We need a benchtop gantry autosampler for liquid chromatography. It's for a contract lab that runs its instruments day and night and does its own repairs. Each machine makes about 100,000 injections a year, and guides and bearings should last five years of that. Plan on 500 machines a year. It carries six standard plates (127.76 x 85.48 mm) or vial racks up to 40 mm tall, covered when not in use. Leave 200 mm of width free within the needle's reach for the lab's own racks. People load from the front, so keep that open. Solvent gets dripped on everything.

The needle has to reach 600 mm across, 220 mm front to back, and from 20 to 190 mm above the bench. It moves at 300 mm/s level and 200 mm/s vertically, and returns to a taught point within 0.5 mm. It carries 0.2 kg: the lab's 100 microlitre syringe (6.5 mm barrel, 60 mm scale, 22 gauge needle 51 mm long) and its holder. It pierces sealing mats, up to 10 N, and rinses in two solvents from 500 ml bottles (86 mm across). Swapping a syringe shouldn't need tools. The six-port injection valve is given: 22 mm neck, 2.5 mm drive tang, 60 degree turn, up to 1.2 N m, 1/16 inch tube. It must switch within 0.25 s.

In every working position the machine stays within 920 mm wide, 700 deep and 720 high, and it weighs under 22 kg. It stands loose on the bench and mustn't tip with full bottles. People work beside it, so no axis may push with more than 100 N. Power is a separate 36 V, 4 A supply, and the machine may draw 120 W. We're a metalworking shop. Our tumbler takes nothing longer than 300 mm, and we have no moulding presses.

The designer's answer:

**1. What the needle and the moving masses ask for**

- I estimate 4.8 kg moving across, 3.6 kg front to back, and a slide of 6.8 N. At 3 m/s² that takes 14 N across and 11 N front to back, plus friction.
- Piercing is the worst vertical case: 10 N at the mat, 8.2 N from the needle guide's cord and 2.8 N from the slide's balance cord, 21 N in all.
- A bare needle (0.72 outside, 0.41 bore, EI about 2,280 N mm²) with a free tip buckles at π² x 2,280 / (4 x 51²) = 2.2 N. It must be guided.

**2. One beam, with an arm that slides through**

- A second beam at the front would stiffen the gantry but bar the loading side. A fixed arm would always stick out some 320 mm over the bench.
- So one beam stands on two legs, and the whole arm travels on a carriage above it and draws back when idle.
- The beam's top and front are closed against drips. The saddle leaves through a slot at the rear, and a riser lifts the arm over the top.
- The price is a long, twisting load path. I estimate about 1 mm of sag at full reach. It repeats, so teaching takes it out.

**3. Plates in a stack that the head opens**

- Six plates laid flat take 3 x 127.76 = 383 mm of width, and each needs a lid. Three drawers of two plates take 149 mm and cover them.
- A motor for each drawer would add three drives to repair. Instead, a magnet on the lower needle guide catches a steel button, and the Y axis pulls the drawer out 220 mm. The slide then lifts the magnet off sideways.
- A second magnet holds the open drawer against a stop pin with about 4 N.
- Headroom is 45 mm under the clamp screws' ends. V-grooved rollers guide one side of each tray and plain rollers float on the other, so the two tracks can't bind.

**4. One motor unit for X, Y and Z**

- All three use a 0.18 N m stepper with encoder and a 16:48 tooth belt stage, so the lab stocks one motor and one stage belt.
- On X and Z, a 20-tooth pulley (radius 6.37 mm) gives at most 0.18 x 3 / 0.00637 = 85 N, under the 100 N limit. Driven directly, it would give 28 N at standstill and less at speed.
- Ratings are 40 N on X and Z and 35 N on Y. At 40 N the motor gives 0.085 N m, about half its holding torque.

**5. Where each drive differs**

- *X:* the belt is set with 100 N on the idler, so at the 75 N peak its slack side still holds 12.5 N. An overhung pulley would put about 400 N on the nearer bearing. A yoke with bearings 37.6 mm apart cuts that to 75 N, and the 5 mm shaft sees 58 MPa.
- *Y:* the motor rides on the carriage while the arm passes over it. A belt would need two extra idlers to wrap the pulley, so a pinion runs on a rack. The teeth have 0.12 mm of play, so taught points are approached from one side.
- *Z:* the belt is light, so the pulley is overhung. A 75 N pull puts about 115 MPa in the 42CrMo4 shaft, before the stage belt's share.
- An elastic cord pulls the slide up with 4.6 to 9.6 N. A worn cord lets the slide drop without power, also when the stop button is pressed, so holding it there is missed. Before release, Z's pulley shaft must get a spring-applied brake that holds the slide and its payload, 9 N x 6.37 mm = 0.057 N m. Only some 11 mm is free in front of that shaft, so a larger tower has to be worked out, and the brake's wiring with it.

**6. Needle, syringe and plunger**

- A lower guide holds the needle at its tip and an upper guide part way up. The longest free span is 26 mm, which buckles at about π² x 2,280 / 26² = 33 N even with hinged ends. The lower guide rises 47 mm, so the needle reaches 46 mm deep.
- The plunger screw stands 10 mm behind the syringe. At 20 N that gives 200 N mm of tilt. An acetal carriage and keeper take it over 32 mm with about 6 N, so the screw doesn't have to guide.
- The syringe sits in an adapter on two short pins and two magnet pairs. The 20 N thrust pushes down 11 mm in front of the slide, so the adapter tilts about its lower edge and asks 220 / 52 = 4.2 N of the upper pair.
- A hex set screw on the plunger's stem would call for a key at each swap, so a knurled M3 hand screw clamps it. Turned with 0.1 N m, it presses with about 0.1 / (0.2 x 0.003) = 170 N. At a friction of 0.15 on both sides of the stem that holds 50 N, against a thrust of 20.

**7. Valve and wash**

- A 1.5 N m gear motor turns the valve 60 degrees between two hard stops. A slit collar grips the neck.
- Over the needle port, a 60 degree funnel with a 9 mm mouth leads into a 0.8 mm bore.
- Solvent runs by gravity through two solenoid valves and glass sleeves into an HDPE block, with no pump to service. With the needle in a 0.8 mm sleeve only 0.04 mm is left all round, so the flow is slight.

**8. Modules on a dovetail**

The beam's underside has a 60 degree dovetail. Legs, stack, wash station and valve hook in anywhere along it, and one screw tightens each clamp. The lab can move or replace a module without drilling.

**9. Processes at 500 a year**

- *Extruded 6063:* beam, arm, tower, posts, saddle and stack sections. The dies form ribs, dovetail and drawer tracks. The seats that set alignment are milled, as are the slots and the tower's window. The arm's rail seat, rack seat and front end are cut in one set-up, so the tower stands plumb.
- *Milled 6061:* slide, cross plate, drive plates, clamps. Bearing seats and motor bores share a set-up where they must line up.
- *Laser-cut sheet, bent where needed:* trays, rear panel, the carriage and valve covers, cable supports.
- *Milled acetal and HDPE:* sliding and wetted pieces and a sensor housing, since we can't mould.
- Many of the pieces under 300 mm are tumbled. The 425 mm tower extrusions, the 368 mm feet and the rear panel get a 0.3 mm edge break on the brush. The trays (305 mm), stack sections (308 mm) and wash bar (338 mm) are too long as well and need the same, which isn't in the model yet.

**10. Cables that roll**

Flat cables roll in loops of about 24 mm radius in the beam, 10.6 in the arm and just under 12 in the tower. At 10.6 mm, 35 micron cores strain by 0.0175 / 10.6 = 0.17 %. A thin steel band carries the beam's long loop. The ends lock in sockets, so cables change without soldering; the beam's three change as a set with their band.

**Bought parts:** motors, profile rails, belts, idlers, bearings, cords, syringe, valve, solenoids, bottles, sensors, stop button and connectors.

**Order of assembly**

1. Fit the X rail, drive, idler, saddle and belt in the beam.
2. Add the rear panel with its two boards, the end caps, the stop button and the legs.
3. Build the arm with its cross carriage and set it on the doweled riser.
4. Build the tower. The Z belt is clamped on the bench and goes in with its drive and idler.
5. Fit the slide, plunger drive, syringe, needle guides and cords.
6. Slide the tower cover on from above and close it with the cap.
7. Clamp on the stack, valve and wash station, then connect them.

**Service**

- Four screws free the tower cap, and the cover then slides up.
- For a syringe swap, push up the window, take out the red hand screw and run the plunger carriage up. Then tip the adapter off its pins and draw the needle up out of its guides. Half a turn of the barrel lock and the hand screw on the stem free the syringe.

**Check against the brief**

The model doesn't yet have these things that are due before release: the guard, Z's brake with the larger tower, wash sleeves with a wider bore, a glass window, and the edge breaks named above.

- Six plates, covered: met. Racks of 40 mm: met, 45 mm of headroom.
- Free width: met, about 240 mm left of the stack. Open front: met by the frame; loading past the open guard is to be tested.
- Reach: met, 703 x 250 mm, and from 1 to 217 mm above the bench.
- Speeds of 300 and 200 mm/s with 0.2 kg: to be tested under load.
- Return within 0.5 mm: to be tested. Encoder counts are under 0.004 mm, but rack play and guide play of 0.14 mm each way add up.
- Piercing at 10 N: met by calculation, with 21 N needed of 40. Mats to be tested.
- Two solvents from 500 ml bottles: met. Rinsing quality: to be tested, and the weakest function here. A full bottle's 1,000 Pa drives only about 0.3 microlitres of water a second along 40 mm of needle, so the sleeves' bore must be widened.
- Syringe swap without tools: met. The adapter, the barrel lock and the hand screw on the plunger's stem all work by hand. By calculation that screw holds 50 N; its hold at 20 N is to be tested.
- Valve: 1.5 N m against 1.2, met. 60 degrees at 500 degrees/s takes 0.12 s plus ramps, to be tested against 0.25 s.
- Envelope: met without the guard and the larger tower, 868 wide with the stop button, 636 deep over all arm positions, 643 high. With both: to be checked.
- Mass: met only without guard and brake, 17.1 kg specified without supply. My tally by assembly comes nearer 18.9 kg, which leaves 3.1 kg for them and the larger tower, so the first machine gets weighed with all of them.
- Tipping: to be tested. By estimate it stands in every position, but stack and bottles overhang the feet. With feet that end 110 mm behind the beam's front, a push of some 13 N at the tower's top would rock it back: its 195 N would stand only 13 x 643 / 195 = 43 mm before their ends. So the feet run on to 200 mm, though the tumbler can't take them. That makes it 133 mm, and the push 195 x 133 / 643 = 40 N. A 10 degree tilt shifts even a weight at the tower's top by only 643 x tan 10 = 113 mm. The controller ramps Y down at 3 m/s² and keeps it 1 mm off its stops. The stop button cuts that ramp too, so Y can then coast into a stop with 3.6 x 0.3² / 2 = 0.16 J. To tip the machine back, even a weight at the tower's top would have to rise by √(643² + 133²) - 643 = 13.6 mm, which takes 195 x 0.0136 = 2.7 J. Before release, the machine must pass the 10 degree tilt with full bottles.
- Push under 100 N: not yet shown for steady force. The travelling drives give 85 N at their motors' rated torque; downward, the slide and its payload add up to 9 N if the cord fails, 94 N in all, and a motor 8 % stronger would pass the limit. So Z's motor current must be limited to the 75 N peak, 84 N in all, and the first machine gets measured. The plunger's screw gives at most 2π x 0.03 / 0.002 = 94 N, before friction takes its share. Impact is to be tested. A stop button on the beam's right end cuts every drive, and no hand has to pass under the arm to reach it. Keeping hands from the needle is missed: before release, a clear guard must be fitted, and opening it must cut the drives too. The guard must slide open for loading, as a door would need more than the 64 mm of depth left, and stay within the envelope and the 22 kg. Its tracks and its switch have to be worked out.
- Supply: specified for 36 V and 120 W, but the draw isn't shown. The 3.15 A fuse carries 36 x 3.15 = 113 W, yet lets more through for a time. The draw of all drives, boards and the brake has to be added up, then measured.
- Drips: top and front are closed, but covers and narrow gaps are the only seals. To be tested. The tower's acrylic window would craze in acetonitrile, so it must become glass.
- Five years: 500,000 injections at about 2 m of Y travel make 1,000 km, against an estimated 3,000 km for the Y carriage. Other guides, bearings, belts and cables: to be tested.

design.py (build123d, millimetres) builds the pieces and their assembly, and ends with product, the parts list, where each made piece names the folder of its shop programs. Its other words: bodies: what moves as one, the first standing still; joins: how the copies of a body hold; joints: a tree, each at 0 in the pose drawn; stops: copies that meet at the end of a range; couples: gears, screws, belts and cables; followers: pushed along until they touch; springs: their two ends; cables: drawn only; order: each copy with the way it comes from, and how far; show: about six seconds of the product at work; yearly: how many are made in a year; spec: the ratings, loads, sizes and flows of such a product; drives: what moves each axis; tools: tool points with their payload. Part 1 of 6:

FILE: design.py
"""HTS PAL gantry autosampler: beam (X), cross arm (Y), tower and slide (Z), syringe drive, drawer stack, wash station, injection valve."""

import contextlib
import functools
import math
from collections import namedtuple

from build123d import *


EX, EY, EZ = Vector(1, 0, 0), Vector(0, 1, 0), Vector(0, 0, 1)
CUT = Mode.SUBTRACT

# ---- Metric screws
PITCH = {2: 0.4, 2.5: 0.45, 3: 0.5, 4: 0.7, 5: 0.8}
CLEAR = {2: 2.4, 2.5: 2.9, 3: 3.4, 4: 4.5, 5: 5.5}
KEY = {2: 1.5, 2.5: 2, 3: 2.5, 4: 3, 5: 4}
CAP_HEAD = {2: 3.8, 2.5: 4.5, 3: 5.5, 4: 7, 5: 8.5}
BUTTON_HEAD = {2.5: (4.7, 1.4), 3: (5.7, 1.65), 4: (7.6, 2.2)}
SUNK_HEAD = {3: 6.72, 4: 8.96, 5: 11.2}
WASHER = {2.5: (6, 2.7, 0.5), 3: (7, 3.2, 0.5), 4: (9, 4.3, 0.8)}  # outside, bore, thickness
CLINCH = {3: (4.2, 6.3, 1.5), 4: (5.4, 7.9, 2)}  # shank, body, height
LEAD_IN, TIGHT, EASY = 0.3, 0.02, 0.05  # chamfer of a seat; a pin's interference, and its play
GLUE_GAP, FLAG_D, FLAG_H = 0.1, 4, 3  # play of a glued seat; the small magnets that the sensors see
EDGE_BREAK = 0.3  # of the edges that a hand meets on pieces too long for the tumbler
RIB_PITCH, RIB_WIDTH, RIB_DEPTH = 3, 1.8, 0.5

# ---- Beam: x from its middle, y from its front face, z from the bench
BEAM_L, BEAM_D, BEAM_LOW, BEAM_TOP = 800, 70, 225, 315
BEAM_WALL, BEAM_EDGE, CAP_T = 3, 2, 14
BAND_LOW, BAND_HIGH = 246, 260  # smooth band between the ribs
FLOOR_TOP, RECESS_W, RECESS_TOP = 235, 25, 229.2  # the screws' heads lie in a recess under the floor, so that the clamps slide over them
GROOVE_OUT, GROOVE_IN, GROOVE_H, DOVETAIL = 3.5, 11.5, 4, 60  # for the clamps
DOVETAIL_TIP = 0.4  # its lips are blunt
UNDERCUT = GROOVE_H / math.tan(math.radians(DOVETAIL))
PAD_Y, PAD_LOW, LIP_W, LIP_LOW = 9, 282, 9, 305  # rail pad and rear lip
CAP_SCREWS = [(y, z) for a, z in ((4.5, 309), (18, 230)) for y in (a, BEAM_D - a)]
CAP_POCKETS, CAP_POCKET_W, CAP_POCKET_D = ((241, 274), (287, 303)), 54, 10
KNOB_X, KNOB_Y, KNOB_Z, KNOB_D, KNOB_H, KNOB_STEM = 405, 10, 205, 16, 8, 25
KNOB_SHOULDER = BEAM_LOW - KNOB_Z - KNOB_H / 2
HALT_BOX, HALT_WALL, HALT_Z, HALT_SCREW, HALT_EAR, HALT_GLAND = (40, 50, 62), 2.5, 271, 38, (16, 86, 3), (10, 8)  # the stop button's box, on the beam's right end and clear of the arm's travel
PANEL_T, PANEL_LOW, PANEL_TOP, PANEL_LIP = 1.5, 227, 282, 12
VENT_L, VENT_W = 20, 3
PANEL_SCREWS = [(x, 232) for x in range(-375, 376, 150)]
SOCKET_Z, SOCKET_ROWS, LAMP_X, LAMP_D = 256, (246, 266), 200, 6.2
Round = namedtuple("Round", "x z d pins circle pin amps")  # GX sockets; their threads or pins differ, so that each plug fits its own alone
SOCKETS = {"wash": Round(152, SOCKET_Z, 12, 4, 5.4, 1, 5), "valve": Round(175, SOCKET_Z, 12, 6, 5.4, 0.9, 3),
           "stop": Round(353, SOCKET_ROWS[1], 12, 2, 5.4, 1, 5), "power": Round(382, SOCKET_Z, 16, 2, 7.6, 2, 7)}
DSUBS = {"interface": (315, SOCKET_ROWS[1], 15), "terminal": (311, SOCKET_ROWS[0], 9), "host": (349, SOCKET_ROWS[0], 9)}  # D-sub 15 and 9; their hoods stand clear of the bottles
DSUB_PITCH, DSUB_SHELL, DSUB_H = {9: 25, 15: 33.3}, 5.4, 11  # their jack posts; the cut-out is shorter by DSUB_SHELL
JACK_POST_D, JACK_POST_PITCH, JACK_POST_FLATS, JACK_POST_H, JACK_POST_STUD = 2.84, 0.635, 4.75, 4.8, 5  # 4-40 UNC

# ---- Legs and clamps
LEG_X = (-319, 369)
POST_W, POST_D, POST_Y, POST_WALL, POST_EDGE, POST_BOSS = 26, 64, 40, 2.5, 1.5, 10
FOOT_W, FOOT_T, FOOT_FRONT, FOOT_BACK, FOOT_R = 30, 8, -168, 200, 3
LEG_CLAMP_H, CLAMP_H, CLAMP_W = 8, 17, 21
CLAMP_FRONT, CLAMP_BACK, HOOK_BACK, HOOK_H = 11, 66, 64, 3.6
JAW_FRONT, JAW_GAP, JAW_HEEL, JAW_SPAN = 5, 0.5, 1.5, 11.5
JAW_WINDOW_W, JAW_WINDOW_H, JAW_WINDOW_D = 12, 11, 3
CLAMP_SCREWS = (30, 50)
POST_H = BEAM_LOW - LEG_CLAMP_H - FOOT_T
MODULE_TOP = BEAM_LOW - CLAMP_H

# ---- Drive unit of X, Y and Z: the motor's face at z = 0, the jack shaft along +x
BELT_PITCH, BELT_LAND, BELT_BACK, BELT_TOOTH = 2, 0.254, 0.376, 0.75  # GT2
MOTOR_TEETH, WHEEL_TEETH, PULLEY_TEETH, STAGE_TEETH = 16, 48, 20, 79
MOTOR_R, WHEEL_R, PULLEY_R = (n * BELT_PITCH / (2 * math.pi) for n in (MOTOR_TEETH, WHEEL_TEETH, PULLEY_TEETH))
STAGE_SPAN = STAGE_TEETH * BELT_PITCH - math.pi * (MOTOR_R + WHEEL_R)
STAGE_C = (STAGE_SPAN + math.sqrt(STAGE_SPAN**2 - 8 * (WHEEL_R - MOTOR_R) ** 2)) / 4
MOTOR_S, MOTOR_L, MOTOR_P, MOTOR_PILOT, MOTOR_SHAFT, ENCODER_S, ENCODER_L = 42.3, 24, 31, 22, 13, 30, 5  # NEMA 17
MOTOR_SHIFT = 0.5  # the motor is slid by so much to tighten its belt
MOTOR_HOLES = [(a * MOTOR_P / 2, b * MOTOR_P / 2) for a in (-1, 1) for b in (-1, 1)]
PLATE_W, PLATE_END, PLATE_STEP, PLATE_T, PLATE_BOSS = 44, 60, 22.5, 3, 7
PLATE_POSTS = [(x, y) for x in (27, 55) for y in (-18.5, 18.5)]
PLATE_FEET, PLATE_FEET_Z = (28, 54), -2
SHAFT_D, SHAFT_FLAT, SHAFT_END = 5, 4.5, 24.5
E_CLIP_GROOVE, E_CLIP_D, E_CLIP_T, E_CLIP_COLLAR = 3.2, 7, 0.6, 1  # DIN 6799
BEARING_D, BEARING_W, BEARING_RING, BEARING_FLANGE = 16, 5, 8.5, 1  # F625
STAGE_Z, STAGE_FACE, FLANGE_T, FLANGE_D = 8, 7, 0.8, 16
HUB_Z = STAGE_Z + STAGE_FACE / 2
SENSOR_L, SENSOR_W, SENSOR_T, SENSOR_NOSE = 20, 8, 5, 15
SENSOR_ON_PLATE, SENSOR_Z = {"x": 38, "z": 47}, -1.5
BUMPER_D, BUMPER_H, BUMPER_STEM = 5, 6, 3
FFC_T, FFC_PITCH, TRUNK_WAYS, HEAD_WAYS = 0.12, 1, 14, 20  # the flat cables: high-flex, with 35 micron cores, for rolling at a radius of 10 or more
CLIP_L, CLIP_W, HEAD_CLIP_W, CLIP_WALL, CLIP_RISE = 8, 18, 24, 0.45, 0.7  # their clips, in which they lie at CLIP_RISE
LEAD_CLIP_W, LEAD_CLIP_RISE = 8, 1
GRIP_L, GRIP_T, GRIP_GAP, GRIP_SCREWS = 28, 3, 0.6, (-4, 4)  # toothed plates that hold the belts' ends

# ---- Profile rails: width, height, hole pitch, counterbore depth, height over the carriage, gap; carriages: width, length, steel length, holes along, across and deep
Rail = namedtuple("Rail", "w h pitch sink top gap")
Runner = namedtuple("Runner", "w length steel along across deep")
RAIL_15, RAIL_12, RAIL_9 = Rail(15, 10, 40, 4.5, 16, 4), Rail(12, 8, 25, 4.5, 13, 3), Rail(9, 6.5, 20, 3.5, 10, 2)
X_RUNNER, Y_RUNNER, Z_RUNNER = Runner(27, 34.7, 21.7, 15, 20, 3.5), Runner(32, 58.8, 43.4, 25, 25, 4), Runner(20, 28.9, 18.9, 10, 15, 3)

# ---- X axis
HEAD_X = -175
X_RAIL_L, X_RAIL_Z, X_RUNNERS = 788, 291, (-25, 25)
X_RAIL_SCREWS = list(range(-375, 376, 2 * RAIL_12.pitch))
X_BELT_W, X_HUB, X_BELT_Z, X_PULLEY_X, X_MOTOR_Y = 10, 5, FLOOR_TOP + PLATE_W / 2, 383, 39
X_BELT_Y = X_MOTOR_Y - (HUB_Z + X_HUB + FLANGE_T + (X_BELT_W + 1) / 2)
CHEEK_Z, CHEEK_T, CHEEK_R, BRIDGE_STEP, BRIDGE_T, X_FLAT_END = 29.6, 4, 12, 14, (5, 12), 17  # a cheek of the drive plate carries a bearing beyond the pulley; its bridge is thin beside the wheel
SADDLE_L, SADDLE_Y, SADDLE_T, SADDLE_TOP = 72, PAD_Y + RAIL_12.top, 5, 304.5
LEDGE_Y, LEDGE_LOW, LEDGE_TOP, TONGUE_LOW, TONGUE_TOP, TONGUE_END = 4, 273.5, 277, 285, 296.5, 122
X_GRIP_Y, GRIP_ACCESS_X, X_FLAG_X = 8, -250, -32
BRACKET_Y, BRACKET_L, BRACKET_H, BRACKET_W, BRACKET_T, IDLER_SLOT = 23, 24, 30, 25, 5, 8.5
BRACKET_SCREWS = [(-5, 32), (7, 42.5)]
X_BUMPER, X_CABLE = (17, 281), (-8, 37.5)  # the flat cables turn to the rear under this point of the saddle
X_CLIPS, SUPPORT_W, SUPPORT_T, FOLD_CLIP_RISE = (-85, -10), 14, 0.08, 1  # their clips on the floor, the spring band that carries them, and its clip over their fold
X_END = BEAM_L / 2 - BUMPER_H - X_RUNNERS[1] - X_RUNNER.length / 2

# ---- Arm: x from its middle, y and z as for the beam
ARM_W, ARM_LOW, ARM_TOP, ARM_FRONT, ARM_BACK, ARM_WALL, ARM_EDGE = 70, 317, 369, -6, 305, 2.5, 2
ARM_PLATE_T, ARM_CAP_T = 6, 3
Y_RAIL_X, Y_PAD_Z, Y_RAIL_L, Y_RUNNER_Y = -15, 360, 310, 29.4  # the arm can run 4 past a shut drawer's button
Y_RAIL_SCREWS = [ARM_FRONT + 15.5 + k * RAIL_15.pitch for k in range(8)]
SEAT_STOCK, SEAT_CUTTER, SHOULDER = 0.5, 10, 2  # rail, rack and carriage lie against milled shoulders, which set the mesh
FACING_CUTTER = 16  # the X rail's seat, the saddle and the arm's front end are milled, so that the tower stands plumb
ARM_PORTS, LOW_PORTS = [(-31, 364), (30, 364), (29.5, 354)], [(x, 321.5) for x in (-30.5, 30.5)]
ARM_LUMP_X, ARM_LUMP_Z, ARM_RIB_X, ARM_RIB_TOP, ARM_RIB_L = -27.5, 359, 27.5, 325.5, 8  # the low ribs are left at the front only
CROSS_W, CROSS_FRONT, CROSS_BACK, CROSS_LOW, CROSS_TOP = 63, 9, 193, 319, 329
PEDESTAL_TOP, SHOULDER_END, CROSS_SINK = Y_PAD_Z - RAIL_15.top, 33, 3.5  # the carriage's seat runs on to the rear as the walls round drive and board
RACK_STEP, WHEEL_BAY_R, FEED_W, SENSOR_BAY = (21, 337), 16.5, 17, (16.5, 60)  # the rack passes over a step beside the walls
STEP_WALL_END = 97  # the wall beside that step ends square, at its full thickness, where the belt's bay widens
BOARD_BAY_X, BOARD_BAY_Y, BOARD_BAY_FLOOR, BAY_R = (-29.5, 19.5), (123, 186.5), 323, 3.2
FLOOR_SLOT_X, FLOOR_SLOT_Y = (-17.5, 19.5), (118, 127)  # the beam's cables and the motor's leads come up through it
Y_MOTOR, Y_PINION_X = (10, 95), 15.5
Y_PINION_Y = Y_MOTOR[1] - math.sqrt(STAGE_C**2 - (Y_PINION_X - Y_MOTOR[0]) ** 2)
RISER_X, RISER_W, RISER_L, RISER_SCREWS, RISER_PINS, RISER_PIN_D, RISER_PIN_L = -20, 16, 48, (86, 108), (77.5, 116.5), 4, 40
MODULE, PINION_TEETH, BACKLASH, PINION_FACE = 0.8, 18, 0.06, 6
PINION_R = MODULE * PINION_TEETH / 2
RACK_W, RACK_H, RACK_TOP, RACK_FROM, RACK_TO, RACK_SEAT_X, RACK_SINK = 10, 5, 343.5, 36.5, 301, 24.5, 1.8
RACK_LINE = Y_PINION_X + PINION_R
RACK_BACK = RACK_LINE - MODULE + RACK_W
RACK_SCREWS = [(28, y) for y in range(50, 291, 80)]
Y_PAD, Y_PAD_AT, Y_SENSOR = (20, 1, 3), 348, (22, 16)  # rubber pads that stop the carriage
Y_CABLE_X, DECK_T, DECK_FRONT, DECK_CLIP_Y, DECK_SLOT, DECK_SLOT_Y = 11, 1, 19, 38, (16, 2.5), 62.5  # the shelf is the lid of drive and board, and the flat cables roll on it
DECK_TOP, DECK_SCREWS = PEDESTAL_TOP + DECK_T, [(Y_CABLE_X, 24), (-3, Y_MOTOR[1]), (-26, 189.5), (15, 189.5)]
COVER_X, COVER_Y, COVER_LOW, COVER_T, COVER_SCREWS = (-29, 24), (75, 141), 278, 1, [(-23, 136), (12, 136)]  # it guards the cables between the beam and the cross plate
CAP_GAP = 1.5  # the cap passes over shelf and step by less than a fingertip
Y_IN = Y_RUNNER_Y - Y_RUNNER.length / 2 - ARM_FRONT - Y_PAD[1]
Y_OUT = Y_RUNNER_Y + Y_RUNNER.length / 2 - ARM_BACK + Y_PAD[1]

# ---- Tower, in the arm's frame
TOWER_W, TOWER_LOW, TOWER_TOP, TOWER_SEAM, TOWER_FRONT, TOWER_WALL = 74, 213, 638, -50, -74, 2.5
TOWER_BACK = ARM_FRONT - ARM_PLATE_T
FACE_W, CHEEK_Y, TOWER_BAND, TOWER_CAP_T, TOWER_CAP_EDGE = 58, -52, (-38, -30), 5, 1.5
Z_PAD_Y, BELT_WAY, BELT_WALL = -18, (-2.6, 19.5), 2
LOCK_RIB, LOCK_PLAY = 1.5, 0.3  # the cover slides on behind a rib of the channel
TOWER_SCREWS, TOWER_PINS = [(28, 331), (-28, 331), (-28, 354)], [(24, 340), (-24, 340)]
CABLE_SLOT, CABLE_SLOT_AT, GROMMET_T = (19, 5), (Y_CABLE_X, 364.5), 0.8  # the flat cables' way from the arm into the tower
CHANNEL_PORTS, COVER_PORTS = [(x, -15) for x in (-23, 23)], [(x, -54.5) for x in (-32.3, 32.3)]
WINDOW_W, WINDOW_LOW, WINDOW_TOP, WINDOW_R = 45, 224, 422, 8
WINDOW_EDGE = RIB_DEPTH + EDGE_BREAK  # its rim is broken down to the ribs' roots
PANE_W, PANE_T, PANE_LAP, PANE_Y, PANE_KNOB_D, PANE_KNOB_H, PANE_KNOB_STEM = 51, 2, 5, -69.5, 6, 6, 3.5
Z_RAIL_X, Z_RAIL_LOW, Z_RAIL_L, Z_RAIL_FIRST = -12.5, 218, 334, 16
Z_RAIL_SCREWS = [Z_RAIL_LOW + Z_RAIL_FIRST + 3 * RAIL_9.pitch * k for k in range(6)]
Z_BELT_X, Z_BELT_W, Z_HUB, Z_MOTOR_Y, Z_MOTOR_Z, Z_IDLER_Z = 6, 6, 4.5, -40, 614, 250
Z_BELT_Y = Z_MOTOR_Y + HUB_Z + Z_HUB + FLANGE_T + (Z_BELT_W + 1) / 2
Z_STROKE, Z_BUMPER_X, Z_FLAG = 250, -5.4, (-37, 296)
CORD_X, CORD_TOP, CORD_LOW, CORD_D, KNOT_D, CORD_NECK_D, CORD_PIN_D = 28.5, 632, 97, 2.5, 5.5, 5, 8  # the long cord hangs straight from its pin to the slide
FELT_W, FELT_L, FELT_T, FELT_SET = 2, 40, 1, 0.7  # the groove squeezes the felt to FELT_SET, with the pane against its front wall
STAY_T, STAY_X, STAY_Y, STAY_LOW, STAY_RIB, STAY_CLIPS, HEAD_CABLE_Z = 1, (-13, 16.5, 28), -62.3, 384, 8, (394, 560), 577  # the head's flat cable rolls on the stay's back; the shield passes before it
STRIP_X, STRIP_Y, STRIP_T, STRIP_FOOT_W, STRIP_FOOT_Z, STRIP_NECK, STRIP_TOP, STRIP_EAR = (-1, 7), -26, 1, 14, 232, 264, (552, 558), 8  # this strip keeps that cable off the belt and the rail

# ---- Slide: x and y as for the arm, z as it stands at the foot of its stroke
LIFT = 34  # a whole needle holds the slide this far above the foot of its stroke, to which it sinks without one
HIGH = 212  # the slide is lifted so far before the arm travels
SLIDE_W, SLIDE_NECK, SLIDE_LOW, SLIDE_STEP, SLIDE_TOP = 64, 51, 24, 92, 300
SLIDE_BACK = Z_PAD_Y - RAIL_9.top
SLIDE_FRONT, WEB_Y, SLIDE_RIB, POCKET_LOW = -41, -32, 4, 106
SLIDE_DROP = 0.5  # its screws are sunk this far under the web
Z_RUNNERS, Z_GRIP_Z, Z_GRIP_Y, Z_GRIP_BACK, Z_BLOCK_T, Z_BLOCK_SCREWS = (235, 285), 282, -25, -16.5, 6, (-10, 10)
Z_BLOCK_X = Z_BELT_X + PULLEY_R + BELT_BACK
ROD_X, ROD_Y, ROD_D, LUG_IN, LUG_OUT, LUG_BACK, LUG_H, LUGS = 21.5, -24.5, 4, 17.5, 31.5, -20, 10, (24, 104)
BUSH_D, BUSH_L, CORD_HOLE, ROD_WAY = 5.5, 4, 3, 5
SECOND_ROD, SECOND_ROD_D, SECOND_ROD_L = (14, -34), 3.9, 64  # it only keeps the lower guide from turning, and is thinner than its bush, so that the two rods can't bind
STOP_X, STOP_D, STOP_H, STOP_EAR, STOP_SCREW_Z, LOWER_ROD_L, UPPER_ROD_L = (-3.5, 5), 6.4, 18, 6, 5, 160, 130
NEEDLE_Y, NEEDLE_D, NEEDLE_L = -52, 0.72, 51  # 22 gauge
BARREL_D, BARREL_BORE, BARREL_LOW, BARREL_FLANGE, FLANGE_H, SYRINGE_FLANGE_D, BUTTON_LOW = 6.5, 1.46, 18, 87, 3, 12, 106  # 100 microlitres over 60 mm
ADAPTER_W, ADAPTER_LOW, ADAPTER_TOP, ADAPTER_T, ADAPTER_FRONT = 37, 26, 105, 5, -55
ADAPTER_LEDGES = [(ADAPTER_LOW, 32), (84, BARREL_FLANGE), (BARREL_FLANGE + FLANGE_H + 0.1, 95.5)]
ADAPTER_PIN_D, ADAPTER_PIN_L, ADAPTER_PIN_OUT, MAGNET_D, MAGNET_H = 2.5, 8, 1.5, 8, 3
BUTTON_LEDGE = (102, 104.5)
ADAPTER_PINS, ADAPTER_MAGNETS = [(x, 101) for x in (-11, 11)], [(0, 40), (0, 78)]
LOCK_AT, LOCK_D, LOCK_STEM, LOCK_T, LOCK_GRIP, LOCK_GAP = (-8, 55), 18, 9, 3, 4, 1.2  # an O-ring in the gap holds it by friction
PLUNGER_STROKE, SCREW_Y, SCREW_D, SCREW_LEAD = 62, -42, 4, 2
NUT_D, NUT_FLANGE_W, NUT_FLANGE_T, NUT_SCREWS = 6, 6.5, 2.5, (-5.25, 5.25)
HOLDER_W, HOLDER_D, HOLDER_LOW, HOLDER_TOP, STEM_D, STEM_L = 15, 10, 110, 133, 4, 8
STEM_KNOB_D, STEM_KNOB_H, STEM_SCREW_L = 12, 2.5, 6  # the hand screw that clamps the plunger's stem
CARRIER_LOW, CARRIER_TOP, SLOT_W, RED_KNOB_D, RED_KNOB_H = 121, 139, 12, 13, 4
TAIL_LOW, TAIL_T, REBATE_W, REBATE_D, KEEPER_SCREWS = 107, 4, 17, 2.5, (113, 133)  # a keeper behind the slot holds the carriage to the slide
MOUNT_LOW, MOUNT_T, MOUNT_EAR, MOUNT_EAR_T, MOUNT_SCREW_X = 208, 8, 20, 4, 16.5
SMALL_S, SMALL_L, SMALL_P, SMALL_PILOT, SMALL_ENCODER, SCREW_L = 20, 38, 16, 15, 7, 104  # NEMA 8
RELIEF_W, RELIEF_L, RELIEF_D, RELIEF_LOW = 24, 61, 0.5, 204  # the web is relieved behind this motor and its screws' heads, so that its mount alone seats
SHIELD_W, SHIELD_Y, SHIELD_T, SHIELD_TOP, SHIELD_LOW, SHIELD_KNEE, SHIELD_RIGHT = 55, -64, 1, 314, 170, -20, 216
SHIELD_POSTS = [(23, 294), (23, 228)]
HEAD_CABLE_X, HEAD_CLIP_Z = 0, 283
HOUSING_X, HOUSING_Z, HOUSING_FRONT, HOUSING_STEP, HOUSING_TOP = (-27.5, -9), (123, 145), -55, -39, 165
HOUSING_SCREWS, HALL_AT, HALL_S = [(-22.5, 158), (-14, 158)], (-20, 132), (9, 12, 4)
GAUGE_SCREWS, GAUGE_Y, GAUGE_T, GAUGE_W, GAUGE_SINK = (117, 162), -36, 5, 8, 1.5  # this sensor tells that the needle is deep in, and that the upper guide has come back
TAB_Z, TAB_L, TAB_T, TAB_OUT, TAB_SLOT = 149, 8, 1.6, 1, (3, 12)  # the edge of its board looks out through the slide's side
DOT_D, DOT_DEPTH, DOTS = 2, 3, [(s * x, z) for s in (-1, 1) for x, z in ((22.5, 62), (30, 128))]  # small holes in the slide's face
NOSE_D, GUIDE_BOSS, GUIDE_T, GUIDE_NOSE, GUIDE_WAIST = 12, 8, 7.5, 0.5, -29
UPPER_T, UPPER_CUP, CUP_D, CUP_FLOOR, UPPER_LOW, GUIDE_BORE = 3, 4.5, 9.5, 1.5, -4, 1
CATCH_D, CATCH_Y, CATCH_Z = 6, -19, GUIDE_NOSE + GUIDE_T / 2  # the magnet that draws the drawers, in line with the lower guide's rod
GUIDE_LOW = BARREL_LOW - NEEDLE_L - 1
GUIDE_STROKE = SLIDE_LOW - UPPER_T - (GUIDE_LOW + GUIDE_NOSE + GUIDE_T)
UPPER_STROKE = SLIDE_LOW - UPPER_T - UPPER_LOW
STOP_LOW = LUGS[1] + LUG_H

# ---- Drawer stack: x from its middle, z from a section's underside
STACK_X, STACK_FRONT, STACK_L, STACK_LOW = 10, -13, 308, 14
SECTION_W, SECTION_H, SECTION_WALL, SECTION_R, HANGER_X, STACK_LAND_W, SPACER_T = 149, 63, 2, 3, 47, 26, 5
STACK_PAD_W, STACK_PAD_T, STACK_RIB_W, STACK_RIB_T = 10, 6.5, 22, 3.5
TRACK_LOW, TRACK_PLAY, RIDGE_CREST, RIDGE_H = 11, 0.2, 0.8, 1.3  # the rollers run on 90 degree ridges
STACK_TAPS, STACK_BORES, ACCESS_D = (-111, -91, 130), (111, -130), 8.5  # from a section's middle
STACK_PIN, STACK_PIN_D, STACK_PIN_H, OPEN_MAGNET_D, OPEN_GAP = (-5, -101), 3, 6, 8, 0.1  # the open drawer's stop, with its magnet beside it
TRAY_W, TRAY_T, TRAY_LOW, TRAY_SIDE, TRAY_LIP, TRAY_L, TRAY_NOTCH = 132, 1.5, 7, 23, 25, 305, 6
FINGER_W, FINGER_LOW, REST = 28, 14, (10, 1.5)  # notches for the fingers, and strips that lift the plates over the bends
ROLLER_D, GUIDE_ROLLER_D, ROLLER_W, ROLLER_Y, DRAWER_STROKE = 10, 12, 4, (227, 299.5), 220  # from the stack's front
ROLLER_X = TRAY_W / 2 + WASHER[3][2] + ROLLER_W / 2
STRIKER, STRIKER_SCREWS = (20, 10, 3), (-6, 6)
FRONT_T, FRONT_GAP, BUTTON_X, BUTTON_Z, CATCH_BUTTON_D, TEACH_BUTTON_D, BUTTON_T = 3, 1, 58.5, 17.5, 14, 10, 2
MICROPLATE, WELL_PITCH, TRAY_STUDS = (127.76, 85.48, 14.4), 9, (12, 101, 190)  # ANSI/SLAS 1 microplate
STUD_X, PLATES_Y = 45, [(a + b) / 2 for a, b in zip(TRAY_STUDS, TRAY_STUDS[1:])]
BACK_T = 2
STRIKER_Y = STACK_L / 2 + STACK_PIN[1] + (STACK_PIN_D + STRIKER[1]) / 2 + DRAWER_STROKE

# ---- Wash station: x from its middle
WASH_X, WASH_POST_T, WASH_POST_D, WASH_POST_Y = 208, 8, 64, 36
BAR_W, BAR_T, BAR_TOP, BAR_FRONT, BAR_BACK = 30, 10, 124, -88, 250
BLOCK_W, BLOCK_FRONT, BLOCK_LOW, BLOCK_TOP, BLOCK_R = 29, -185, 99, 130, 1.5
WASH_Y, WASTE_Y, WASH_CUP_D, WASH_CUP_FLOOR, RIM_D, RIM_H = (-105, -146), -129, 12, 111, 14, 0.5
CHANNEL_D, CHANNEL_PLUG_L, O_RING, O_RING_SEAT, GASKET_T, GASKET_SET = 5, 8, 1.5, (8.4, 2), 1, 0.8  # the rings are squeezed by a fifth
WASH_PIN_X, WASH_PIN_D, WASH_PIN_L, WASH_PIN_IN, WASH_CLIP = 10, 5, 50, 15, (0, -25)
THUMB_Y, THUMB_D, THUMB_H, WASH_SPACER_D = (-76, -166), 13, 3, 8
STRAP_W, STRAP_T, STRAP_LOW, STRAP_FRONT, STRAP_BACK = 26, 1.5, 80, -172, -66
SLEEVE_D, SLEEVE_L, SLEEVE_BORE, SLEEVE_LOW = 6, 57, 0.8, 70
SOLENOID_D, SOLENOID_HEAD, SOLENOID_COIL, SOLENOID_SCREW_X, INLET_TILT, INLET_L = 19, 15, 23, 6.5, 25, 20
BOTTLE_X, BOTTLE_Y, BOTTLE_D, BOTTLE_H, BOTTLE_CAP_D, BOTTLE_CAP_H = 27, (164, 256), 86, 174, 54, 24  # 500 ml, GL45
CAP_PORT_R, CAP_PORT_D, CAP_PLUG_D, CAP_PLUG_H = 11, 6, 8, 2
SHELF_W, SHELF_L, SHELF_T, SHELF_POST, OUTLET_Z, OUTLET_L, OUTLET_D = 106, 186, 2, 50, 12, 12, 14  # the outlet's thread is GL14
COCK_D, COCK_L, COCK_BODY, FLANGELESS_D, FLANGELESS_PITCH, FLANGELESS_L = 20, 20, 12, 6.35, 0.907, 8  # 1/4-28 UNF
SHELF_Y = sum(BOTTLE_Y) / 2
SHELF_POSTS = [(BOTTLE_X + x, SHELF_Y + y) for x in (-47, 47) for y in (-87, 87)]
SHELF_SCREWS = [(-9, SHELF_Y - 8), (-9, SHELF_Y + 8), (7, SHELF_Y)]

# ---- Valve module: x and z from the valve's axis
VALVE_X, VALVE_Z = 283, 157
CASE_W, CASE_LOW, CASE_FRONT, CASE_BACK, CASE_SKIN = 81, -29, -20, 108, 1.5
CASE_TOP, LID_T, CASE_FACE_T, WALL_T, WALL_Y = MODULE_TOP - VALVE_Z, 6, 12, 8, 4
LID_SCREW_X, SKIN_SCREWS = 28.5, (35, -17)
CASE_ROD_X, CASE_ROD_Z, CASE_ROD_D, CASE_ROD_L, CASE_HOLE_Z, CASE_SCREW = 25.5, 21, 4, 55, -21, (-23, 35)
COLLAR_D, COLLAR_T, NECK_D, SLIT_W, COLLAR_R, COLLAR_ANGLES = 40, 10, 22, 3, 15.5, (120, 190)
VALVE_D, VALVE_Y, VALVE_NUT_D, VALVE_END, PORT_Y, PORT_DEPTH = 33, (-45, -78), 18, -98, -67, 9.5
PORT_THREAD, PORT_PITCH, FUNNEL_D, FUNNEL_H = 4.83, 0.794, 14, 14  # 10-32 UNF
PILOT_D, PILOT_L, CONE_D, CONE_L, FERRULE_TOP = 1.65, 1.5, 3.1, 2, 4.5  # pilot and ferrule cone of a port for 1/16 inch tube, from its floor
FUNNEL_MOUTH, FUNNEL_ANGLE, FUNNEL_BORE, SEAL_MOUTH = 9, 60, 0.8, 1.1  # the funnel's bore holds the needle within 0.04 of the seal's flared mouth
GEAR_D, GEAR_L, GEAR_PCD, GEAR_SHAFT, GEAR_FLAT, GEAR_REACH = 36, 87, 28, 8, 7, 20
COUPLING_D, COUPLING_Y, COUPLING_L, COUPLING_PIN, TANG_T, TANG_L = 20, 2, 18, 5, 2.5, 4
VALVE_TURN, STOP_R, STOP_PIN_D, GLAND_AT = 60, 17, 5, (24, 26)

# ---- Boards: x and y from their middles, with the places of their plugs
BOARD_T, BOARD_STANDOFF, BOARD_Z, NOTCH_R = 1.6, 8, 258, 1
CONTROL_SIZE, CONTROL_X, PROCESSOR_SIZE, PROCESSOR_X = (326, 42), -140, (110, 42), 86
BOARD_ROWS = (-17, 15.5)
CONTROL_HOLES = [(x, y) for x in (-159, -62, 60, 159) for y in BOARD_ROWS]
PROCESSOR_HOLES = [(x, y) for x in (-51, 51) for y in BOARD_ROWS]
CONTROL_PLUGS = {"x motor": (-145, 15), "x encoder": (-145, -15), "x home": (-133, -15), "y": (-8, -16), "motors": (15, -16), "signals": (38, -16),
                 "link": (72, 16), "power": (148, 15), "valve": (142, -16), "wash": (115, -16), "stop": (157, 0)}
PROCESSOR_PLUGS = {"link": (-34, 15), "terminal": (38, 16), "host": (38, -16), "lamp": (26, -16), "interface": (-8, -16)}
SPACER_L = 3  # under the boards that travel
CARRIAGE_SIZE, CARRIAGE_AT, CARRIAGE_HOLES = (47, 57), (-5, 157), [(-19.5, -10), (19, 24.5)]  # it lies in the cross plate, under the shelf
CARRIAGE_PLUGS = {**{name: (X_CABLE[0] - CARRIAGE_AT[0], y) for name, y in (("y", -24), ("motors", -14), ("signals", -4))}, "arm motors": (-14, 16), "arm signals": (-2, 16),
                  "motor": (-19, -21), "encoder": (15.5, -24.5), "home": (15.5, -18)}
TOWER_SIZE, TOWER_AT, TOWER_HOLES, TOWER_NOTCH = (59, 64), (-3.5, 594), [(-25, 2), (-4.5, 27.5)], (-13, -3)  # the corner beyond the notch is left to the drive's spacers
TOWER_PLUGS = {"signals": (Y_CABLE_X - TOWER_AT[0], 1.5), "motors": (Y_CABLE_X - TOWER_AT[0], 13), "head": (-18, HEAD_CABLE_Z - TOWER_AT[1]),
               "motor": (-21.5, 11), "encoder": (-21.5, 27), "home": (23, 27)}
HEAD_SIZE, HEAD_AT, HEAD_HOLES = (45, 36), (-3.5, 280), [(-18.5, -8), (19, 2)]  # above the flat cable's socket it is bare, for that cable and its clip
HEAD_PLUGS = {"flat": (HEAD_CABLE_X - HEAD_AT[0], -7), "motor": (-6, -14.5), "encoder": (6, -14.5), "guide": (-16, 14), "needle": (17, -14.5)}

# ---- Materials and finishes
EXTRUDED, MILLED, BENT = "aluminium 6063-T6", "aluminium 6061-T6", "aluminium 5052-H32"
STAINLESS, ACETAL = "stainless steel 303", "acetal (POM)"
GREY, BLACK, BLUE, RED, BRIGHT = "#c6cac6 paint", "#141416 anodised aluminium", "#0f62b4 anodised aluminium", "#a02822 anodised aluminium", "aluminium"


# ======== Features that the pieces share

PIECES, MAKERS = {}, {}
Bore = namedtuple("Bore", "at way d depth through tap thread sink seat seat_depth ream", defaults=(False, 0, 0, 0, 0, 0, False))


def made(name, material, finish, **more):
    """Enters a piece that the shop makes."""
    PIECES[name] = {"folder": name.lower().replace(" ", "_"), "material": material, "finish": finish, **more}
    return lambda build: MAKERS.setdefault(name, functools.cache(build))


def bought(name, sold_as, material, finish, grams, **more):
    """Enters a piece that is bought."""
    PIECES[name] = {"bought": sold_as, "material": material, "finish": finish, "grams": grams, **more}
    return lambda build: MAKERS.setdefault(name, functools.cache(build))


def thread(male, d, start, end, pitch=None):
    return {"male": male, "d": d, "pitch": pitch or PITCH[d], "from": list(start), "to": list(end)}


def facing(point, way, across=None):
    """A place whose z axis points along way."""
    return Location(Plane(Vector(point), x_dir=across, z_dir=way))


def block(xs, ys, zs, mode=Mode.ADD):
    with Locations((sum(xs) / 2, sum(ys) / 2, sum(zs) / 2)):
        Box(*(abs(b - a) for a, b in (xs, ys, zs)), mode=mode)


def pin(point, way, d, length, mode=Mode.ADD):
    with Locations(facing(point, way)):
        Cylinder(d / 2, length, align=(Align.CENTER, Align.CENTER, Align.MIN), mode=mode)


def span(width, middle=0):
    return middle - width / 2, middle + width / 2


def turned(profile):
    """A round piece about z, from the corners (radius, z) of its half section."""
    with BuildPart() as piece:
        with BuildSketch(Plane.XZ):
            Polygon(*profile, align=None)
        revolve(axis=Axis.Z)
    return piece.part


def ring(outer, bore, low, high):
    return turned([(bore / 2, low), (outer / 2, low), (outer / 2, high), (bore / 2, high)])


def ribs(start, end):
    """The corners of the grooves between start and end, which are sunk to the left of that line."""
    a, b = Vector(start), Vector(end)
    along, count = (b - a).normalized(), int((b - a).length / RIB_PITCH + 0.01)
    middles = [(a + b) / 2 + along * RIB_PITCH * (k - (count - 1) / 2) for k in range(count)]
    corners = [p for m in middles for p in (m - along * RIB_WIDTH / 2, m + EZ.cross(along) * RIB_DEPTH, m + along * RIB_WIDTH / 2)]
    return [(p.X, p.Y) for p in corners]


def mirrored(half):
    return half + [(-x, y) for x, y in reversed(half) if x]


def folded(corners, thickness):
    """The section of a bent sheet along these middle-line corners; the inside radius is one thickness."""
    with BuildSketch() as section:
        with BuildLine() as middle:
            FilletPolyline(*corners, radius=1.5 * thickness)
        trace(middle.line, line_width=thickness)
    return section.sketch


def plain(points, way, d, depth, through=True, sink=0):
    return [Bore(Vector(p), way, d, depth, through, sink=sink) for p in points]


def clearance(points, way, m, depth, sunk=False, drop=0, counterbore=0):
    sink, seat = SUNK_HEAD[m] + 2 * drop if sunk else 0, CAP_HEAD[m] + 0.5 if counterbore else 0
    return [Bore(Vector(p), way, CLEAR[m], depth, True, sink=sink, seat=seat, seat_depth=counterbore) for p in points]


def tapped(points, way, m, length, through=False):
    return [Bore(Vector(p), way, round(m - PITCH[m], 2), length + 2 * PITCH[m] * (not through), through, m, length) for p in points]


def reamed(points, way, d, depth, through=True, lead_in=True):
    return [Bore(Vector(p), way, d, depth, through, sink=(d + 2 * LEAD_IN) * lead_in, ream=True) for p in points]


def drilled(blank, *groups):
    """The blank with its holes; it keeps both, for the programs."""
    holes = [h for group in groups for h in group]
    cutters = []
    for h in holes:
        r = (h.tap or h.d) / 2
        mouth = [(h.seat / 2, 0), (h.seat / 2, h.seat_depth), (r, h.seat_depth)] if h.seat else [(h.sink / 2, 0), (r, h.sink / 2 - r)] if h.sink else [(r, 0)]
        core = [(r, h.thread), (h.d / 2, h.thread)] if h.tap and not h.through else []
        foot = [(r, h.depth), (0, h.depth)] if h.through else [(h.d / 2, h.depth), (0, h.depth + 0.3 * h.d)]
        cutters.append(facing(h.at, h.way) * turned([(0, 0), *mouth, *core, *foot]))
    with BuildPart() as piece:
        add(blank)
        add(cutters, mode=CUT)
    part = piece.part
    part.blank, part.holes = blank, holes
    return part


def brushed(part, edges):
    """The piece with these cut edges broken on the brush; it keeps its blank and its holes, for the programs."""
    with BuildPart() as piece:
        add(part)
        chamfer(edges(piece), EDGE_BREAK)
    done = piece.part
    done.blank, done.holes = getattr(part, "blank", part), getattr(part, "holes", [])
    return done


def lower_end(piece):
    return piece.faces().sort_by(Axis.Z)[0].edges()


def runner_holes(runner):
    return [(a * runner.along / 2, b * runner.across / 2) for a in (-1, 1) for b in (-1, 1)]


# ======== Beam, legs and clamps


def beam_section():
    """As extruded, with stock on the rail's pad."""
    d, top, low, wall, pad = BEAM_D, BEAM_TOP, BEAM_LOW, BEAM_WALL, PAD_Y + SEAT_STOCK
    lip = [(GROOVE_IN + UNDERCUT * DOVETAIL_TIP / GROOVE_H, low + DOVETAIL_TIP), (GROOVE_IN + DOVETAIL_TIP, low)]
    groove = [(GROOVE_OUT, low), (GROOVE_OUT, low + GROOVE_H), (GROOVE_IN + UNDERCUT, low + GROOVE_H), *lip]
    groove += [((d - RECESS_W) / 2, low), ((d - RECESS_W) / 2, RECESS_TOP)]
    with BuildSketch() as section:
        Polygon((0, low), *groove, *[(d - y, z) for y, z in reversed(groove)], (d, low), (d, FLOOR_TOP), (wall, FLOOR_TOP),
                (wall, PAD_LOW), (pad, PAD_LOW), (pad, top - wall), (d - LIP_W, top - wall), (d - LIP_W, LIP_LOW), (d, LIP_LOW),
                (d, top - BEAM_EDGE), (d - BEAM_EDGE, top), (BEAM_EDGE, top), (0, top - BEAM_EDGE),
                *ribs((0, top - BEAM_EDGE), (0, BAND_HIGH)), *ribs((0, BAND_LOW), (0, low + 1)), align=None)
    return section.sketch


X_DRIVE_SCREWS = [(STAGE_C - X_PULLEY_X - x, X_MOTOR_Y - PLATE_FEET_Z, RECESS_TOP) for x in PLATE_FEET]
X_IDLER_SCREWS = [(X_PULLEY_X + x, y, RECESS_TOP) for x, y in BRACKET_SCREWS]


def beam_bar():
    with BuildPart() as bar:
        extrude(Plane.YZ * beam_section(), amount=BEAM_L / 2, both=True)
    return bar.part


@made("Beam", EXTRUDED, GREY)
def make_beam():
    with BuildPart() as beam:
        add(beam_bar())
        block(span(BEAM_L), (PAD_Y, PAD_Y + SEAT_STOCK), span(FACING_CUTTER, X_RAIL_Z), CUT)
        with BuildSketch(Plane.XY.offset(RECESS_TOP)):
            with Locations(*[(x, y) for x, y, _ in X_IDLER_SCREWS]):
                SlotOverall(IDLER_SLOT, CLEAR[4])  # the idler's bracket is slid along them to tighten the belt
        extrude(amount=FLOOR_TOP - RECESS_TOP, mode=CUT)
    return drilled(beam.part,
                   tapped([(x, PAD_Y, X_RAIL_Z) for x in X_RAIL_SCREWS], -EY, 3, 5.5),
                   clearance(X_DRIVE_SCREWS, EZ, 4, FLOOR_TOP - RECESS_TOP),
                   plain([(GRIP_ACCESS_X, X_GRIP_Y, BEAM_LOW + GROOVE_H)], EZ, 5, FLOOR_TOP - BEAM_LOW - GROOVE_H),  # a key reaches the belt grip's screws through it
                   tapped([(x, BEAM_D, z) for x, z in PANEL_SCREWS], -EY, 3, 8),
                   *[tapped([(s * BEAM_L / 2, y, z) for y, z in CAP_SCREWS], -s * EX, 3, 8) for s in (-1, 1)])


@made("Beam cap", MILLED, GREY)
def make_beam_cap():
    """The right cap, from the beam's end at x = 0; turned round, it is the left one."""
    with BuildPart() as cap:
        block((0, CAP_T), (0, BEAM_D), (BEAM_LOW, BEAM_TOP))
        chamfer(cap.edges().filter_by(Axis.X).group_by(Axis.Z)[-1], BEAM_EDGE)
        with BuildSketch(Plane.YZ):
            for low, high in CAP_POCKETS:
                with Locations((BEAM_D / 2, (low + high) / 2)):
                    RectangleRounded(CAP_POCKET_W, high - low, 6)
        extrude(amount=CAP_POCKET_D, mode=CUT)
    return drilled(cap.part,
                   clearance([(CAP_T, y, z) for y, z in CAP_SCREWS], -EX, 3, CAP_T, counterbore=5),
                   plain([(0, y, X_BUMPER[1]) for y in (X_BUMPER[0], BEAM_D - X_BUMPER[0])], EX, BUMPER_STEM, 5, through=False),
                   tapped([(KNOB_X - BEAM_L / 2, y, BEAM_LOW) for y in (KNOB_Y, BEAM_D - KNOB_Y)], EZ, 4, 11.5),
                   tapped([(CAP_T, BEAM_D / 2, HALT_Z + s * HALT_SCREW) for s in (-1, 1)], -EX, 4, 8))  # for the stop button, at either end


BOARD_POSTS = [(at + x, BOARD_Z + y) for at, holes in ((CONTROL_X, CONTROL_HOLES), (PROCESSOR_X, PROCESSOR_HOLES)) for x, y in holes]
JACK_POSTS = [(x + s * DSUB_PITCH[pins] / 2, z) for x, z, pins in DSUBS.values() for s in (-1, 1)]


def panel_rim(panel):
    """The cut edges of its outer side: round the outline, and round the vents."""
    back, top = panel.faces().sort_by(Axis.Y)[-1], panel.faces().sort_by(Axis.Z)[-1]
    bend = panel.faces().filter_by(GeomType.CYLINDER).sort_by(SortBy.AREA)[-1]
    outline = [edge for face in (back, top) for edge in face.outer_wire().edges() if edge not in bend.edges()] + bend.edges().filter_by(GeomType.CIRCLE)
    return outline + [edge for wire in back.inner_wires() if round(wire.bounding_box().size.Z) == VENT_L for edge in wire.edges()]


@made("Rear panel", "steel DC01", GREY)
def make_rear_panel():
    y, z = BEAM_D + PANEL_T / 2, PANEL_TOP - PANEL_T / 2
    with BuildPart() as panel:
        extrude(Plane.YZ * folded([(y, PANEL_LOW), (y, z), (BEAM_D + PANEL_T - PANEL_LIP, z)], PANEL_T), amount=BEAM_L / 2 - 0.5, both=True)
        with BuildSketch(Plane.XZ.offset(-BEAM_D)):
            with Locations(*PANEL_SCREWS):
                Circle(CLEAR[3] / 2)
            with Locations(*JACK_POSTS):
                Circle(JACK_POST_D / 2 + 0.15)
            with Locations(*BOARD_POSTS):
                Circle(CLINCH[3][0] / 2)
            for socket in SOCKETS.values():
                with Locations((socket.x, socket.z)):
                    Circle(socket.d / 2 + 0.1)
            for x, z, pins in DSUBS.values():
                with Locations((x, z)):
                    RectangleRounded(DSUB_PITCH[pins] - DSUB_SHELL, DSUB_H, 2)
            with Locations((LAMP_X, SOCKET_Z)):
                Circle(LAMP_D / 2)
            with Locations((CONTROL_X, BOARD_Z)), GridLocations(12, 1, 22, 1):
                SlotOverall(VENT_L, VENT_W, rotation=90)  # vents behind the drivers
        extrude(amount=-PANEL_T, mode=CUT)
    return brushed(panel.part, panel_rim)

def post_section():
    w, d, e = POST_W / 2, POST_D / 2, POST_EDGE
    half = [(w - e, -d), (w, e - d), *ribs((w, e - d), (w, d - e)), (w, d - e), (w - e, d), *ribs((w - e, d), (e - w, d))]
    with BuildSketch() as section:
        Polygon(*half, *[(-x, -y) for x, y in half], align=None)
        RectangleRounded(POST_W - 2 * POST_WALL, POST_D - 2 * POST_WALL, 1.5, mode=CUT)
        with Locations(*[(0, y - POST_Y) for y in CLAMP_SCREWS]):
            Rectangle(POST_W - POST_WALL, POST_WALL)
            Circle(POST_BOSS / 2)
    return section.sketch


@made("Post", EXTRUDED, GREY)
def make_post():
    with BuildPart() as post:
        extrude(post_section(), amount=POST_H)
    return drilled(post.part, *[tapped([(0, y - POST_Y, z) for y in CLAMP_SCREWS], way, 5, 14) for z, way in ((0, EZ), (POST_H, -EZ))])


@made("Foot", "mild steel S235", GREY)
def make_foot():
    with BuildPart() as foot:
        with BuildSketch():
            with Locations((0, (FOOT_FRONT + FOOT_BACK) / 2)):
                RectangleRounded(FOOT_W, FOOT_BACK - FOOT_FRONT, FOOT_R)
        extrude(amount=FOOT_T)
    return brushed(drilled(foot.part, clearance([(0, y, 0) for y in CLAMP_SCREWS], EZ, 5, FOOT_T, sunk=True)),
                   lambda piece: [edge for face in piece.faces().filter_by(Axis.Z) for edge in face.outer_wire().edges()])


HOOK_TIP = GROOVE_IN + UNDERCUT * HOOK_H / GROOVE_H


def clamp_body(width, height, m, jaw_m):
    """It hooks behind the beam's dovetail; the beam's underside is z = 0."""
    with BuildPart() as clamp:
        with BuildSketch(Plane.YZ):
            Polygon((CLAMP_FRONT, -height), (CLAMP_BACK, -height), (CLAMP_BACK, 0), (HOOK_BACK, 0), (HOOK_BACK, HOOK_H),
                    (BEAM_D - HOOK_TIP, HOOK_H), (BEAM_D - GROOVE_IN, 0), (CLAMP_FRONT, 0), align=None)
        extrude(amount=width / 2, both=True)
    return drilled(clamp.part, clearance([(0, y, 0) for y in CLAMP_SCREWS], -EZ, m, height, sunk=True),
                   tapped([(0, CLAMP_FRONT, jaw_screw_z(height))], EY, jaw_m, 9))


def jaw_screw_z(height):
    return -min(height / 2, 7)


def jaw_blank(width, height):
    """Its heel bears on the clamp, and the screw draws its hook into the dovetail."""
    back, heel = CLAMP_FRONT - JAW_GAP, max(JAW_HEEL - height, -JAW_SPAN)
    with BuildPart() as jaw:
        with BuildSketch(Plane.YZ):
            Polygon((JAW_FRONT, -height), (CLAMP_FRONT, -height), (CLAMP_FRONT, heel), (back, heel), (back, 0), (GROOVE_IN, 0),
                    (HOOK_TIP, HOOK_H), (BEAM_D - HOOK_BACK, HOOK_H), (BEAM_D - HOOK_BACK, 0), (JAW_FRONT, 0), align=None)
        extrude(amount=width / 2, both=True)
    return jaw.part


@made("Leg clamp", MILLED, "#8e928f paint")
def make_leg_clamp():
    return clamp_body(POST_W, LEG_CLAMP_H, 5, 3)


@made("Leg jaw", EXTRUDED, "#8e928f paint")
def make_leg_jaw():
    return drilled(jaw_blank(POST_W, LEG_CLAMP_H), clearance([(0, JAW_FRONT, jaw_screw_z(LEG_CLAMP_H))], EY, 3, CLAMP_FRONT - JAW_FRONT, sunk=True))


@made("Module clamp", MILLED, GREY)
def make_module_clamp():
    return clamp_body(CLAMP_W, CLAMP_H, 4, 4)


@made("Module jaw", EXTRUDED, GREY)
def make_module_jaw():
    z = jaw_screw_z(CLAMP_H)
    with BuildPart() as jaw:
        add(jaw_blank(CLAMP_W, CLAMP_H))
        with BuildSketch(Plane.XZ.offset(-JAW_FRONT)):
            with Locations((0, z)):
                RectangleRounded(JAW_WINDOW_W, JAW_WINDOW_H, 1.6)
        extrude(amount=-JAW_WINDOW_D, mode=CUT)
    return drilled(jaw.part, clearance([(0, JAW_FRONT + JAW_WINDOW_D, z)], EY, 4, CLAMP_FRONT - JAW_FRONT - JAW_WINDOW_D))


# ======== Drive units and the X axis


def motor_seat():
    """What both drive plates have: the step for the motor, and its pilot's bore."""
    block((-PLATE_W / 2, PLATE_STEP), span(PLATE_W), (-PLATE_BOSS, 0), CUT)
    pin((0, 0, 0), EZ, MOTOR_PILOT + 2 * MOTOR_SHIFT, PLATE_T, CUT)


def motor_and_switch_holes(axis):
    return plain([(x, y, PLATE_T) for x, y in MOTOR_HOLES], -EZ, 3 + 2 * MOTOR_SHIFT, PLATE_T) + tapped([(SENSOR_ON_PLATE[axis], -PLATE_W / 2, SENSOR_Z)], EY, 3, 6)


@made("Drive plate", MILLED, BRIGHT)
def make_drive_plate():
    with BuildPart() as plate:
        block((-PLATE_W / 2, PLATE_END), span(PLATE_W), (-PLATE_BOSS, PLATE_T))
        fillet(plate.edges().filter_by(Axis.Z), 2)
        motor_seat()
    return drilled(plate.part, motor_and_switch_holes("z"),
                   clearance([(x, y, PLATE_T) for x, y in PLATE_POSTS], -EZ, 3, PLATE_T + PLATE_BOSS),
                   reamed([(STAGE_C, 0, PLATE_T)], -EZ, BEARING_D - 0.01, PLATE_T + PLATE_BOSS))


CHEEK_FACE = CHEEK_Z + CHEEK_T


@made("X drive plate", MILLED, BRIGHT)
def make_x_drive_plate():
    """A yoke: the X belt pulls between its two bearings, whose seats are reamed in one pass. It stands on its +y side."""
    foot, cheek = PLATE_W / 2, span(2 * CHEEK_R, STAGE_C)
    with BuildPart() as plate:
        block((-PLATE_W / 2, PLATE_END), span(PLATE_W), (-PLATE_BOSS, PLATE_T))
        motor_seat()
        block((PLATE_STEP, PLATE_END), (foot - BRIDGE_T[0], foot), (PLATE_T, BRIDGE_STEP))
        block((PLATE_STEP, PLATE_END), (foot - BRIDGE_T[1], foot), (BRIDGE_STEP, CHEEK_FACE))
        block(cheek, (-CHEEK_R, foot), (CHEEK_Z, CHEEK_FACE))
    return drilled(plate.part, motor_and_switch_holes("x"),
                   reamed([(STAGE_C, 0, -PLATE_BOSS)], EZ, BEARING_D - 0.01, PLATE_T + PLATE_BOSS),
                   reamed([(STAGE_C, 0, CHEEK_FACE)], -EZ, BEARING_D - 0.01, CHEEK_T),
                   tapped([(x, foot, PLATE_FEET_Z) for x in PLATE_FEET], -EY, 4, 8))


SHAFT_HEAD = -PLATE_BOSS - BEARING_FLANGE
SHAFT_R = (SHAFT_D - TIGHT) / 2
SEAT_TOP = PLATE_T + BEARING_FLANGE
FLAT_FROM, X_SHAFT_END = SEAT_TOP + 1.5, CHEEK_FACE + BEARING_FLANGE


def jack_profile(seat_top, end):
    """A head, the seat that is pressed into the bearings at the plate, and a slip fit from there to the end."""
    return [(0, SHAFT_HEAD - 1), (3.3, SHAFT_HEAD - 1), (3.3, SHAFT_HEAD), (SHAFT_D / 2, SHAFT_HEAD), (SHAFT_D / 2, seat_top), (SHAFT_R, seat_top + 0.2), (SHAFT_R, end - LEAD_IN), (SHAFT_R - LEAD_IN, end), (0, end)]


JACK_PROFILE, X_JACK_PROFILE = jack_profile(SEAT_TOP, SHAFT_END), jack_profile(SHAFT_HEAD + BEARING_W, X_SHAFT_END)


def shaft_flat(start, end):
    block(span(SHAFT_D), (SHAFT_FLAT - SHAFT_D / 2, SHAFT_D), (start, end), CUT)


@made("Jack shaft", "alloy steel 42CrMo4", "blackened steel")
def make_jack_shaft():
    """Turned from bar that is sold quenched and tempered: the belts pull on its overhung end."""
    with BuildPart() as shaft:
        add(turned(JACK_PROFILE))
        shaft_flat(FLAT_FROM, SHAFT_END)
    return shaft.part


@made("X jack shaft", "alloy steel 42CrMo4", "blackened steel")
def make_x_jack_shaft():
    """It is round under the pulley's teeth, and its end is glued into the cheek's bearing."""
    with BuildPart() as shaft:
        add(turned(X_JACK_PROFILE))
        shaft_flat(FLAT_FROM, X_FLAT_END)
    return shaft.part


def saddle_bar(stock=0):
    """Its extrusion has stock on the carriages' face and on the tongue's top."""
    front, back, top = SADDLE_Y - stock, SADDLE_Y + SADDLE_T, TONGUE_TOP + stock
    with BuildPart() as bar:
        with BuildSketch(Plane.YZ):
            Polygon((LEDGE_Y, LEDGE_LOW), (back, LEDGE_LOW), (back, TONGUE_LOW), (TONGUE_END, TONGUE_LOW), (TONGUE_END, top), (back, top),
                    (back, SADDLE_TOP), (front, SADDLE_TOP), (front, LEDGE_TOP), (LEDGE_Y, LEDGE_TOP), align=None)
        extrude(amount=SADDLE_L / 2, both=True)
    return bar.part


SADDLE_SCREWS = [(at + x, SADDLE_Y + SADDLE_T, X_RAIL_Z + z) for at in X_RUNNERS for x, z in runner_holes(X_RUNNER)]
X_FLAG = (X_FLAG_X, X_MOTOR_Y - SENSOR_Z, TONGUE_LOW)


@made("Saddle", EXTRUDED, BRIGHT)
def make_saddle():
    return drilled(saddle_bar(),
                   clearance(SADDLE_SCREWS, -EY, 3, SADDLE_T),
                   tapped([(x, X_GRIP_Y, LEDGE_LOW) for x in GRIP_SCREWS], EZ, 3, LEDGE_TOP - LEDGE_LOW, through=True),
                   clearance([(RISER_X, y, TONGUE_LOW) for y in RISER_SCREWS], EZ, 5, TONGUE_TOP - TONGUE_LOW),
                   reamed([(RISER_X, y, TONGUE_TOP) for y in RISER_PINS], -EZ, RISER_PIN_D + EASY, TONGUE_TOP - TONGUE_LOW),
                   plain([X_FLAG], EZ, FLAG_D + GLUE_GAP, TONGUE_TOP - TONGUE_LOW))


X_BELT_TOP = X_BELT_Z + PULLEY_R + BELT_BACK


@made("X belt block", MILLED, BRIGHT)
def make_x_belt_block():
    with BuildPart() as piece:
        block(span(GRIP_L), (LEDGE_Y, SADDLE_Y), (X_BELT_TOP, LEDGE_LOW))
    return drilled(piece.part, clearance([(x, X_GRIP_Y, LEDGE_LOW) for x in GRIP_SCREWS], -EZ, 3, LEDGE_LOW - X_BELT_TOP))


def grip_blank(reach, back):
    """A plate with grooves for the belt's teeth, on a land that seats at z = 0; its screws stand at y = 0."""
    land = 2.1
    with BuildPart() as grip:
        block(span(GRIP_L), (-reach, back), (-GRIP_GAP - GRIP_T, 0))
        block(span(GRIP_L), (-reach, -land), (-GRIP_GAP, 0), CUT)
        with BuildSketch(Plane.XY.offset(-GRIP_GAP)):
            with Locations((0, -reach)), GridLocations(BELT_PITCH, 1, int(GRIP_L / BELT_PITCH) - 1, 1):
                SlotOverall(2 * (reach - land), 1.2, rotation=90)
        extrude(amount=-BELT_TOOTH, mode=CUT)
    return grip.part


@made("X belt grip", MILLED, BRIGHT)
def make_x_belt_grip():
    return drilled(grip_blank(SADDLE_Y - X_GRIP_Y, X_GRIP_Y - LEDGE_Y), clearance([(x, 0, 0) for x in GRIP_SCREWS], -EZ, 3, GRIP_GAP + GRIP_T))
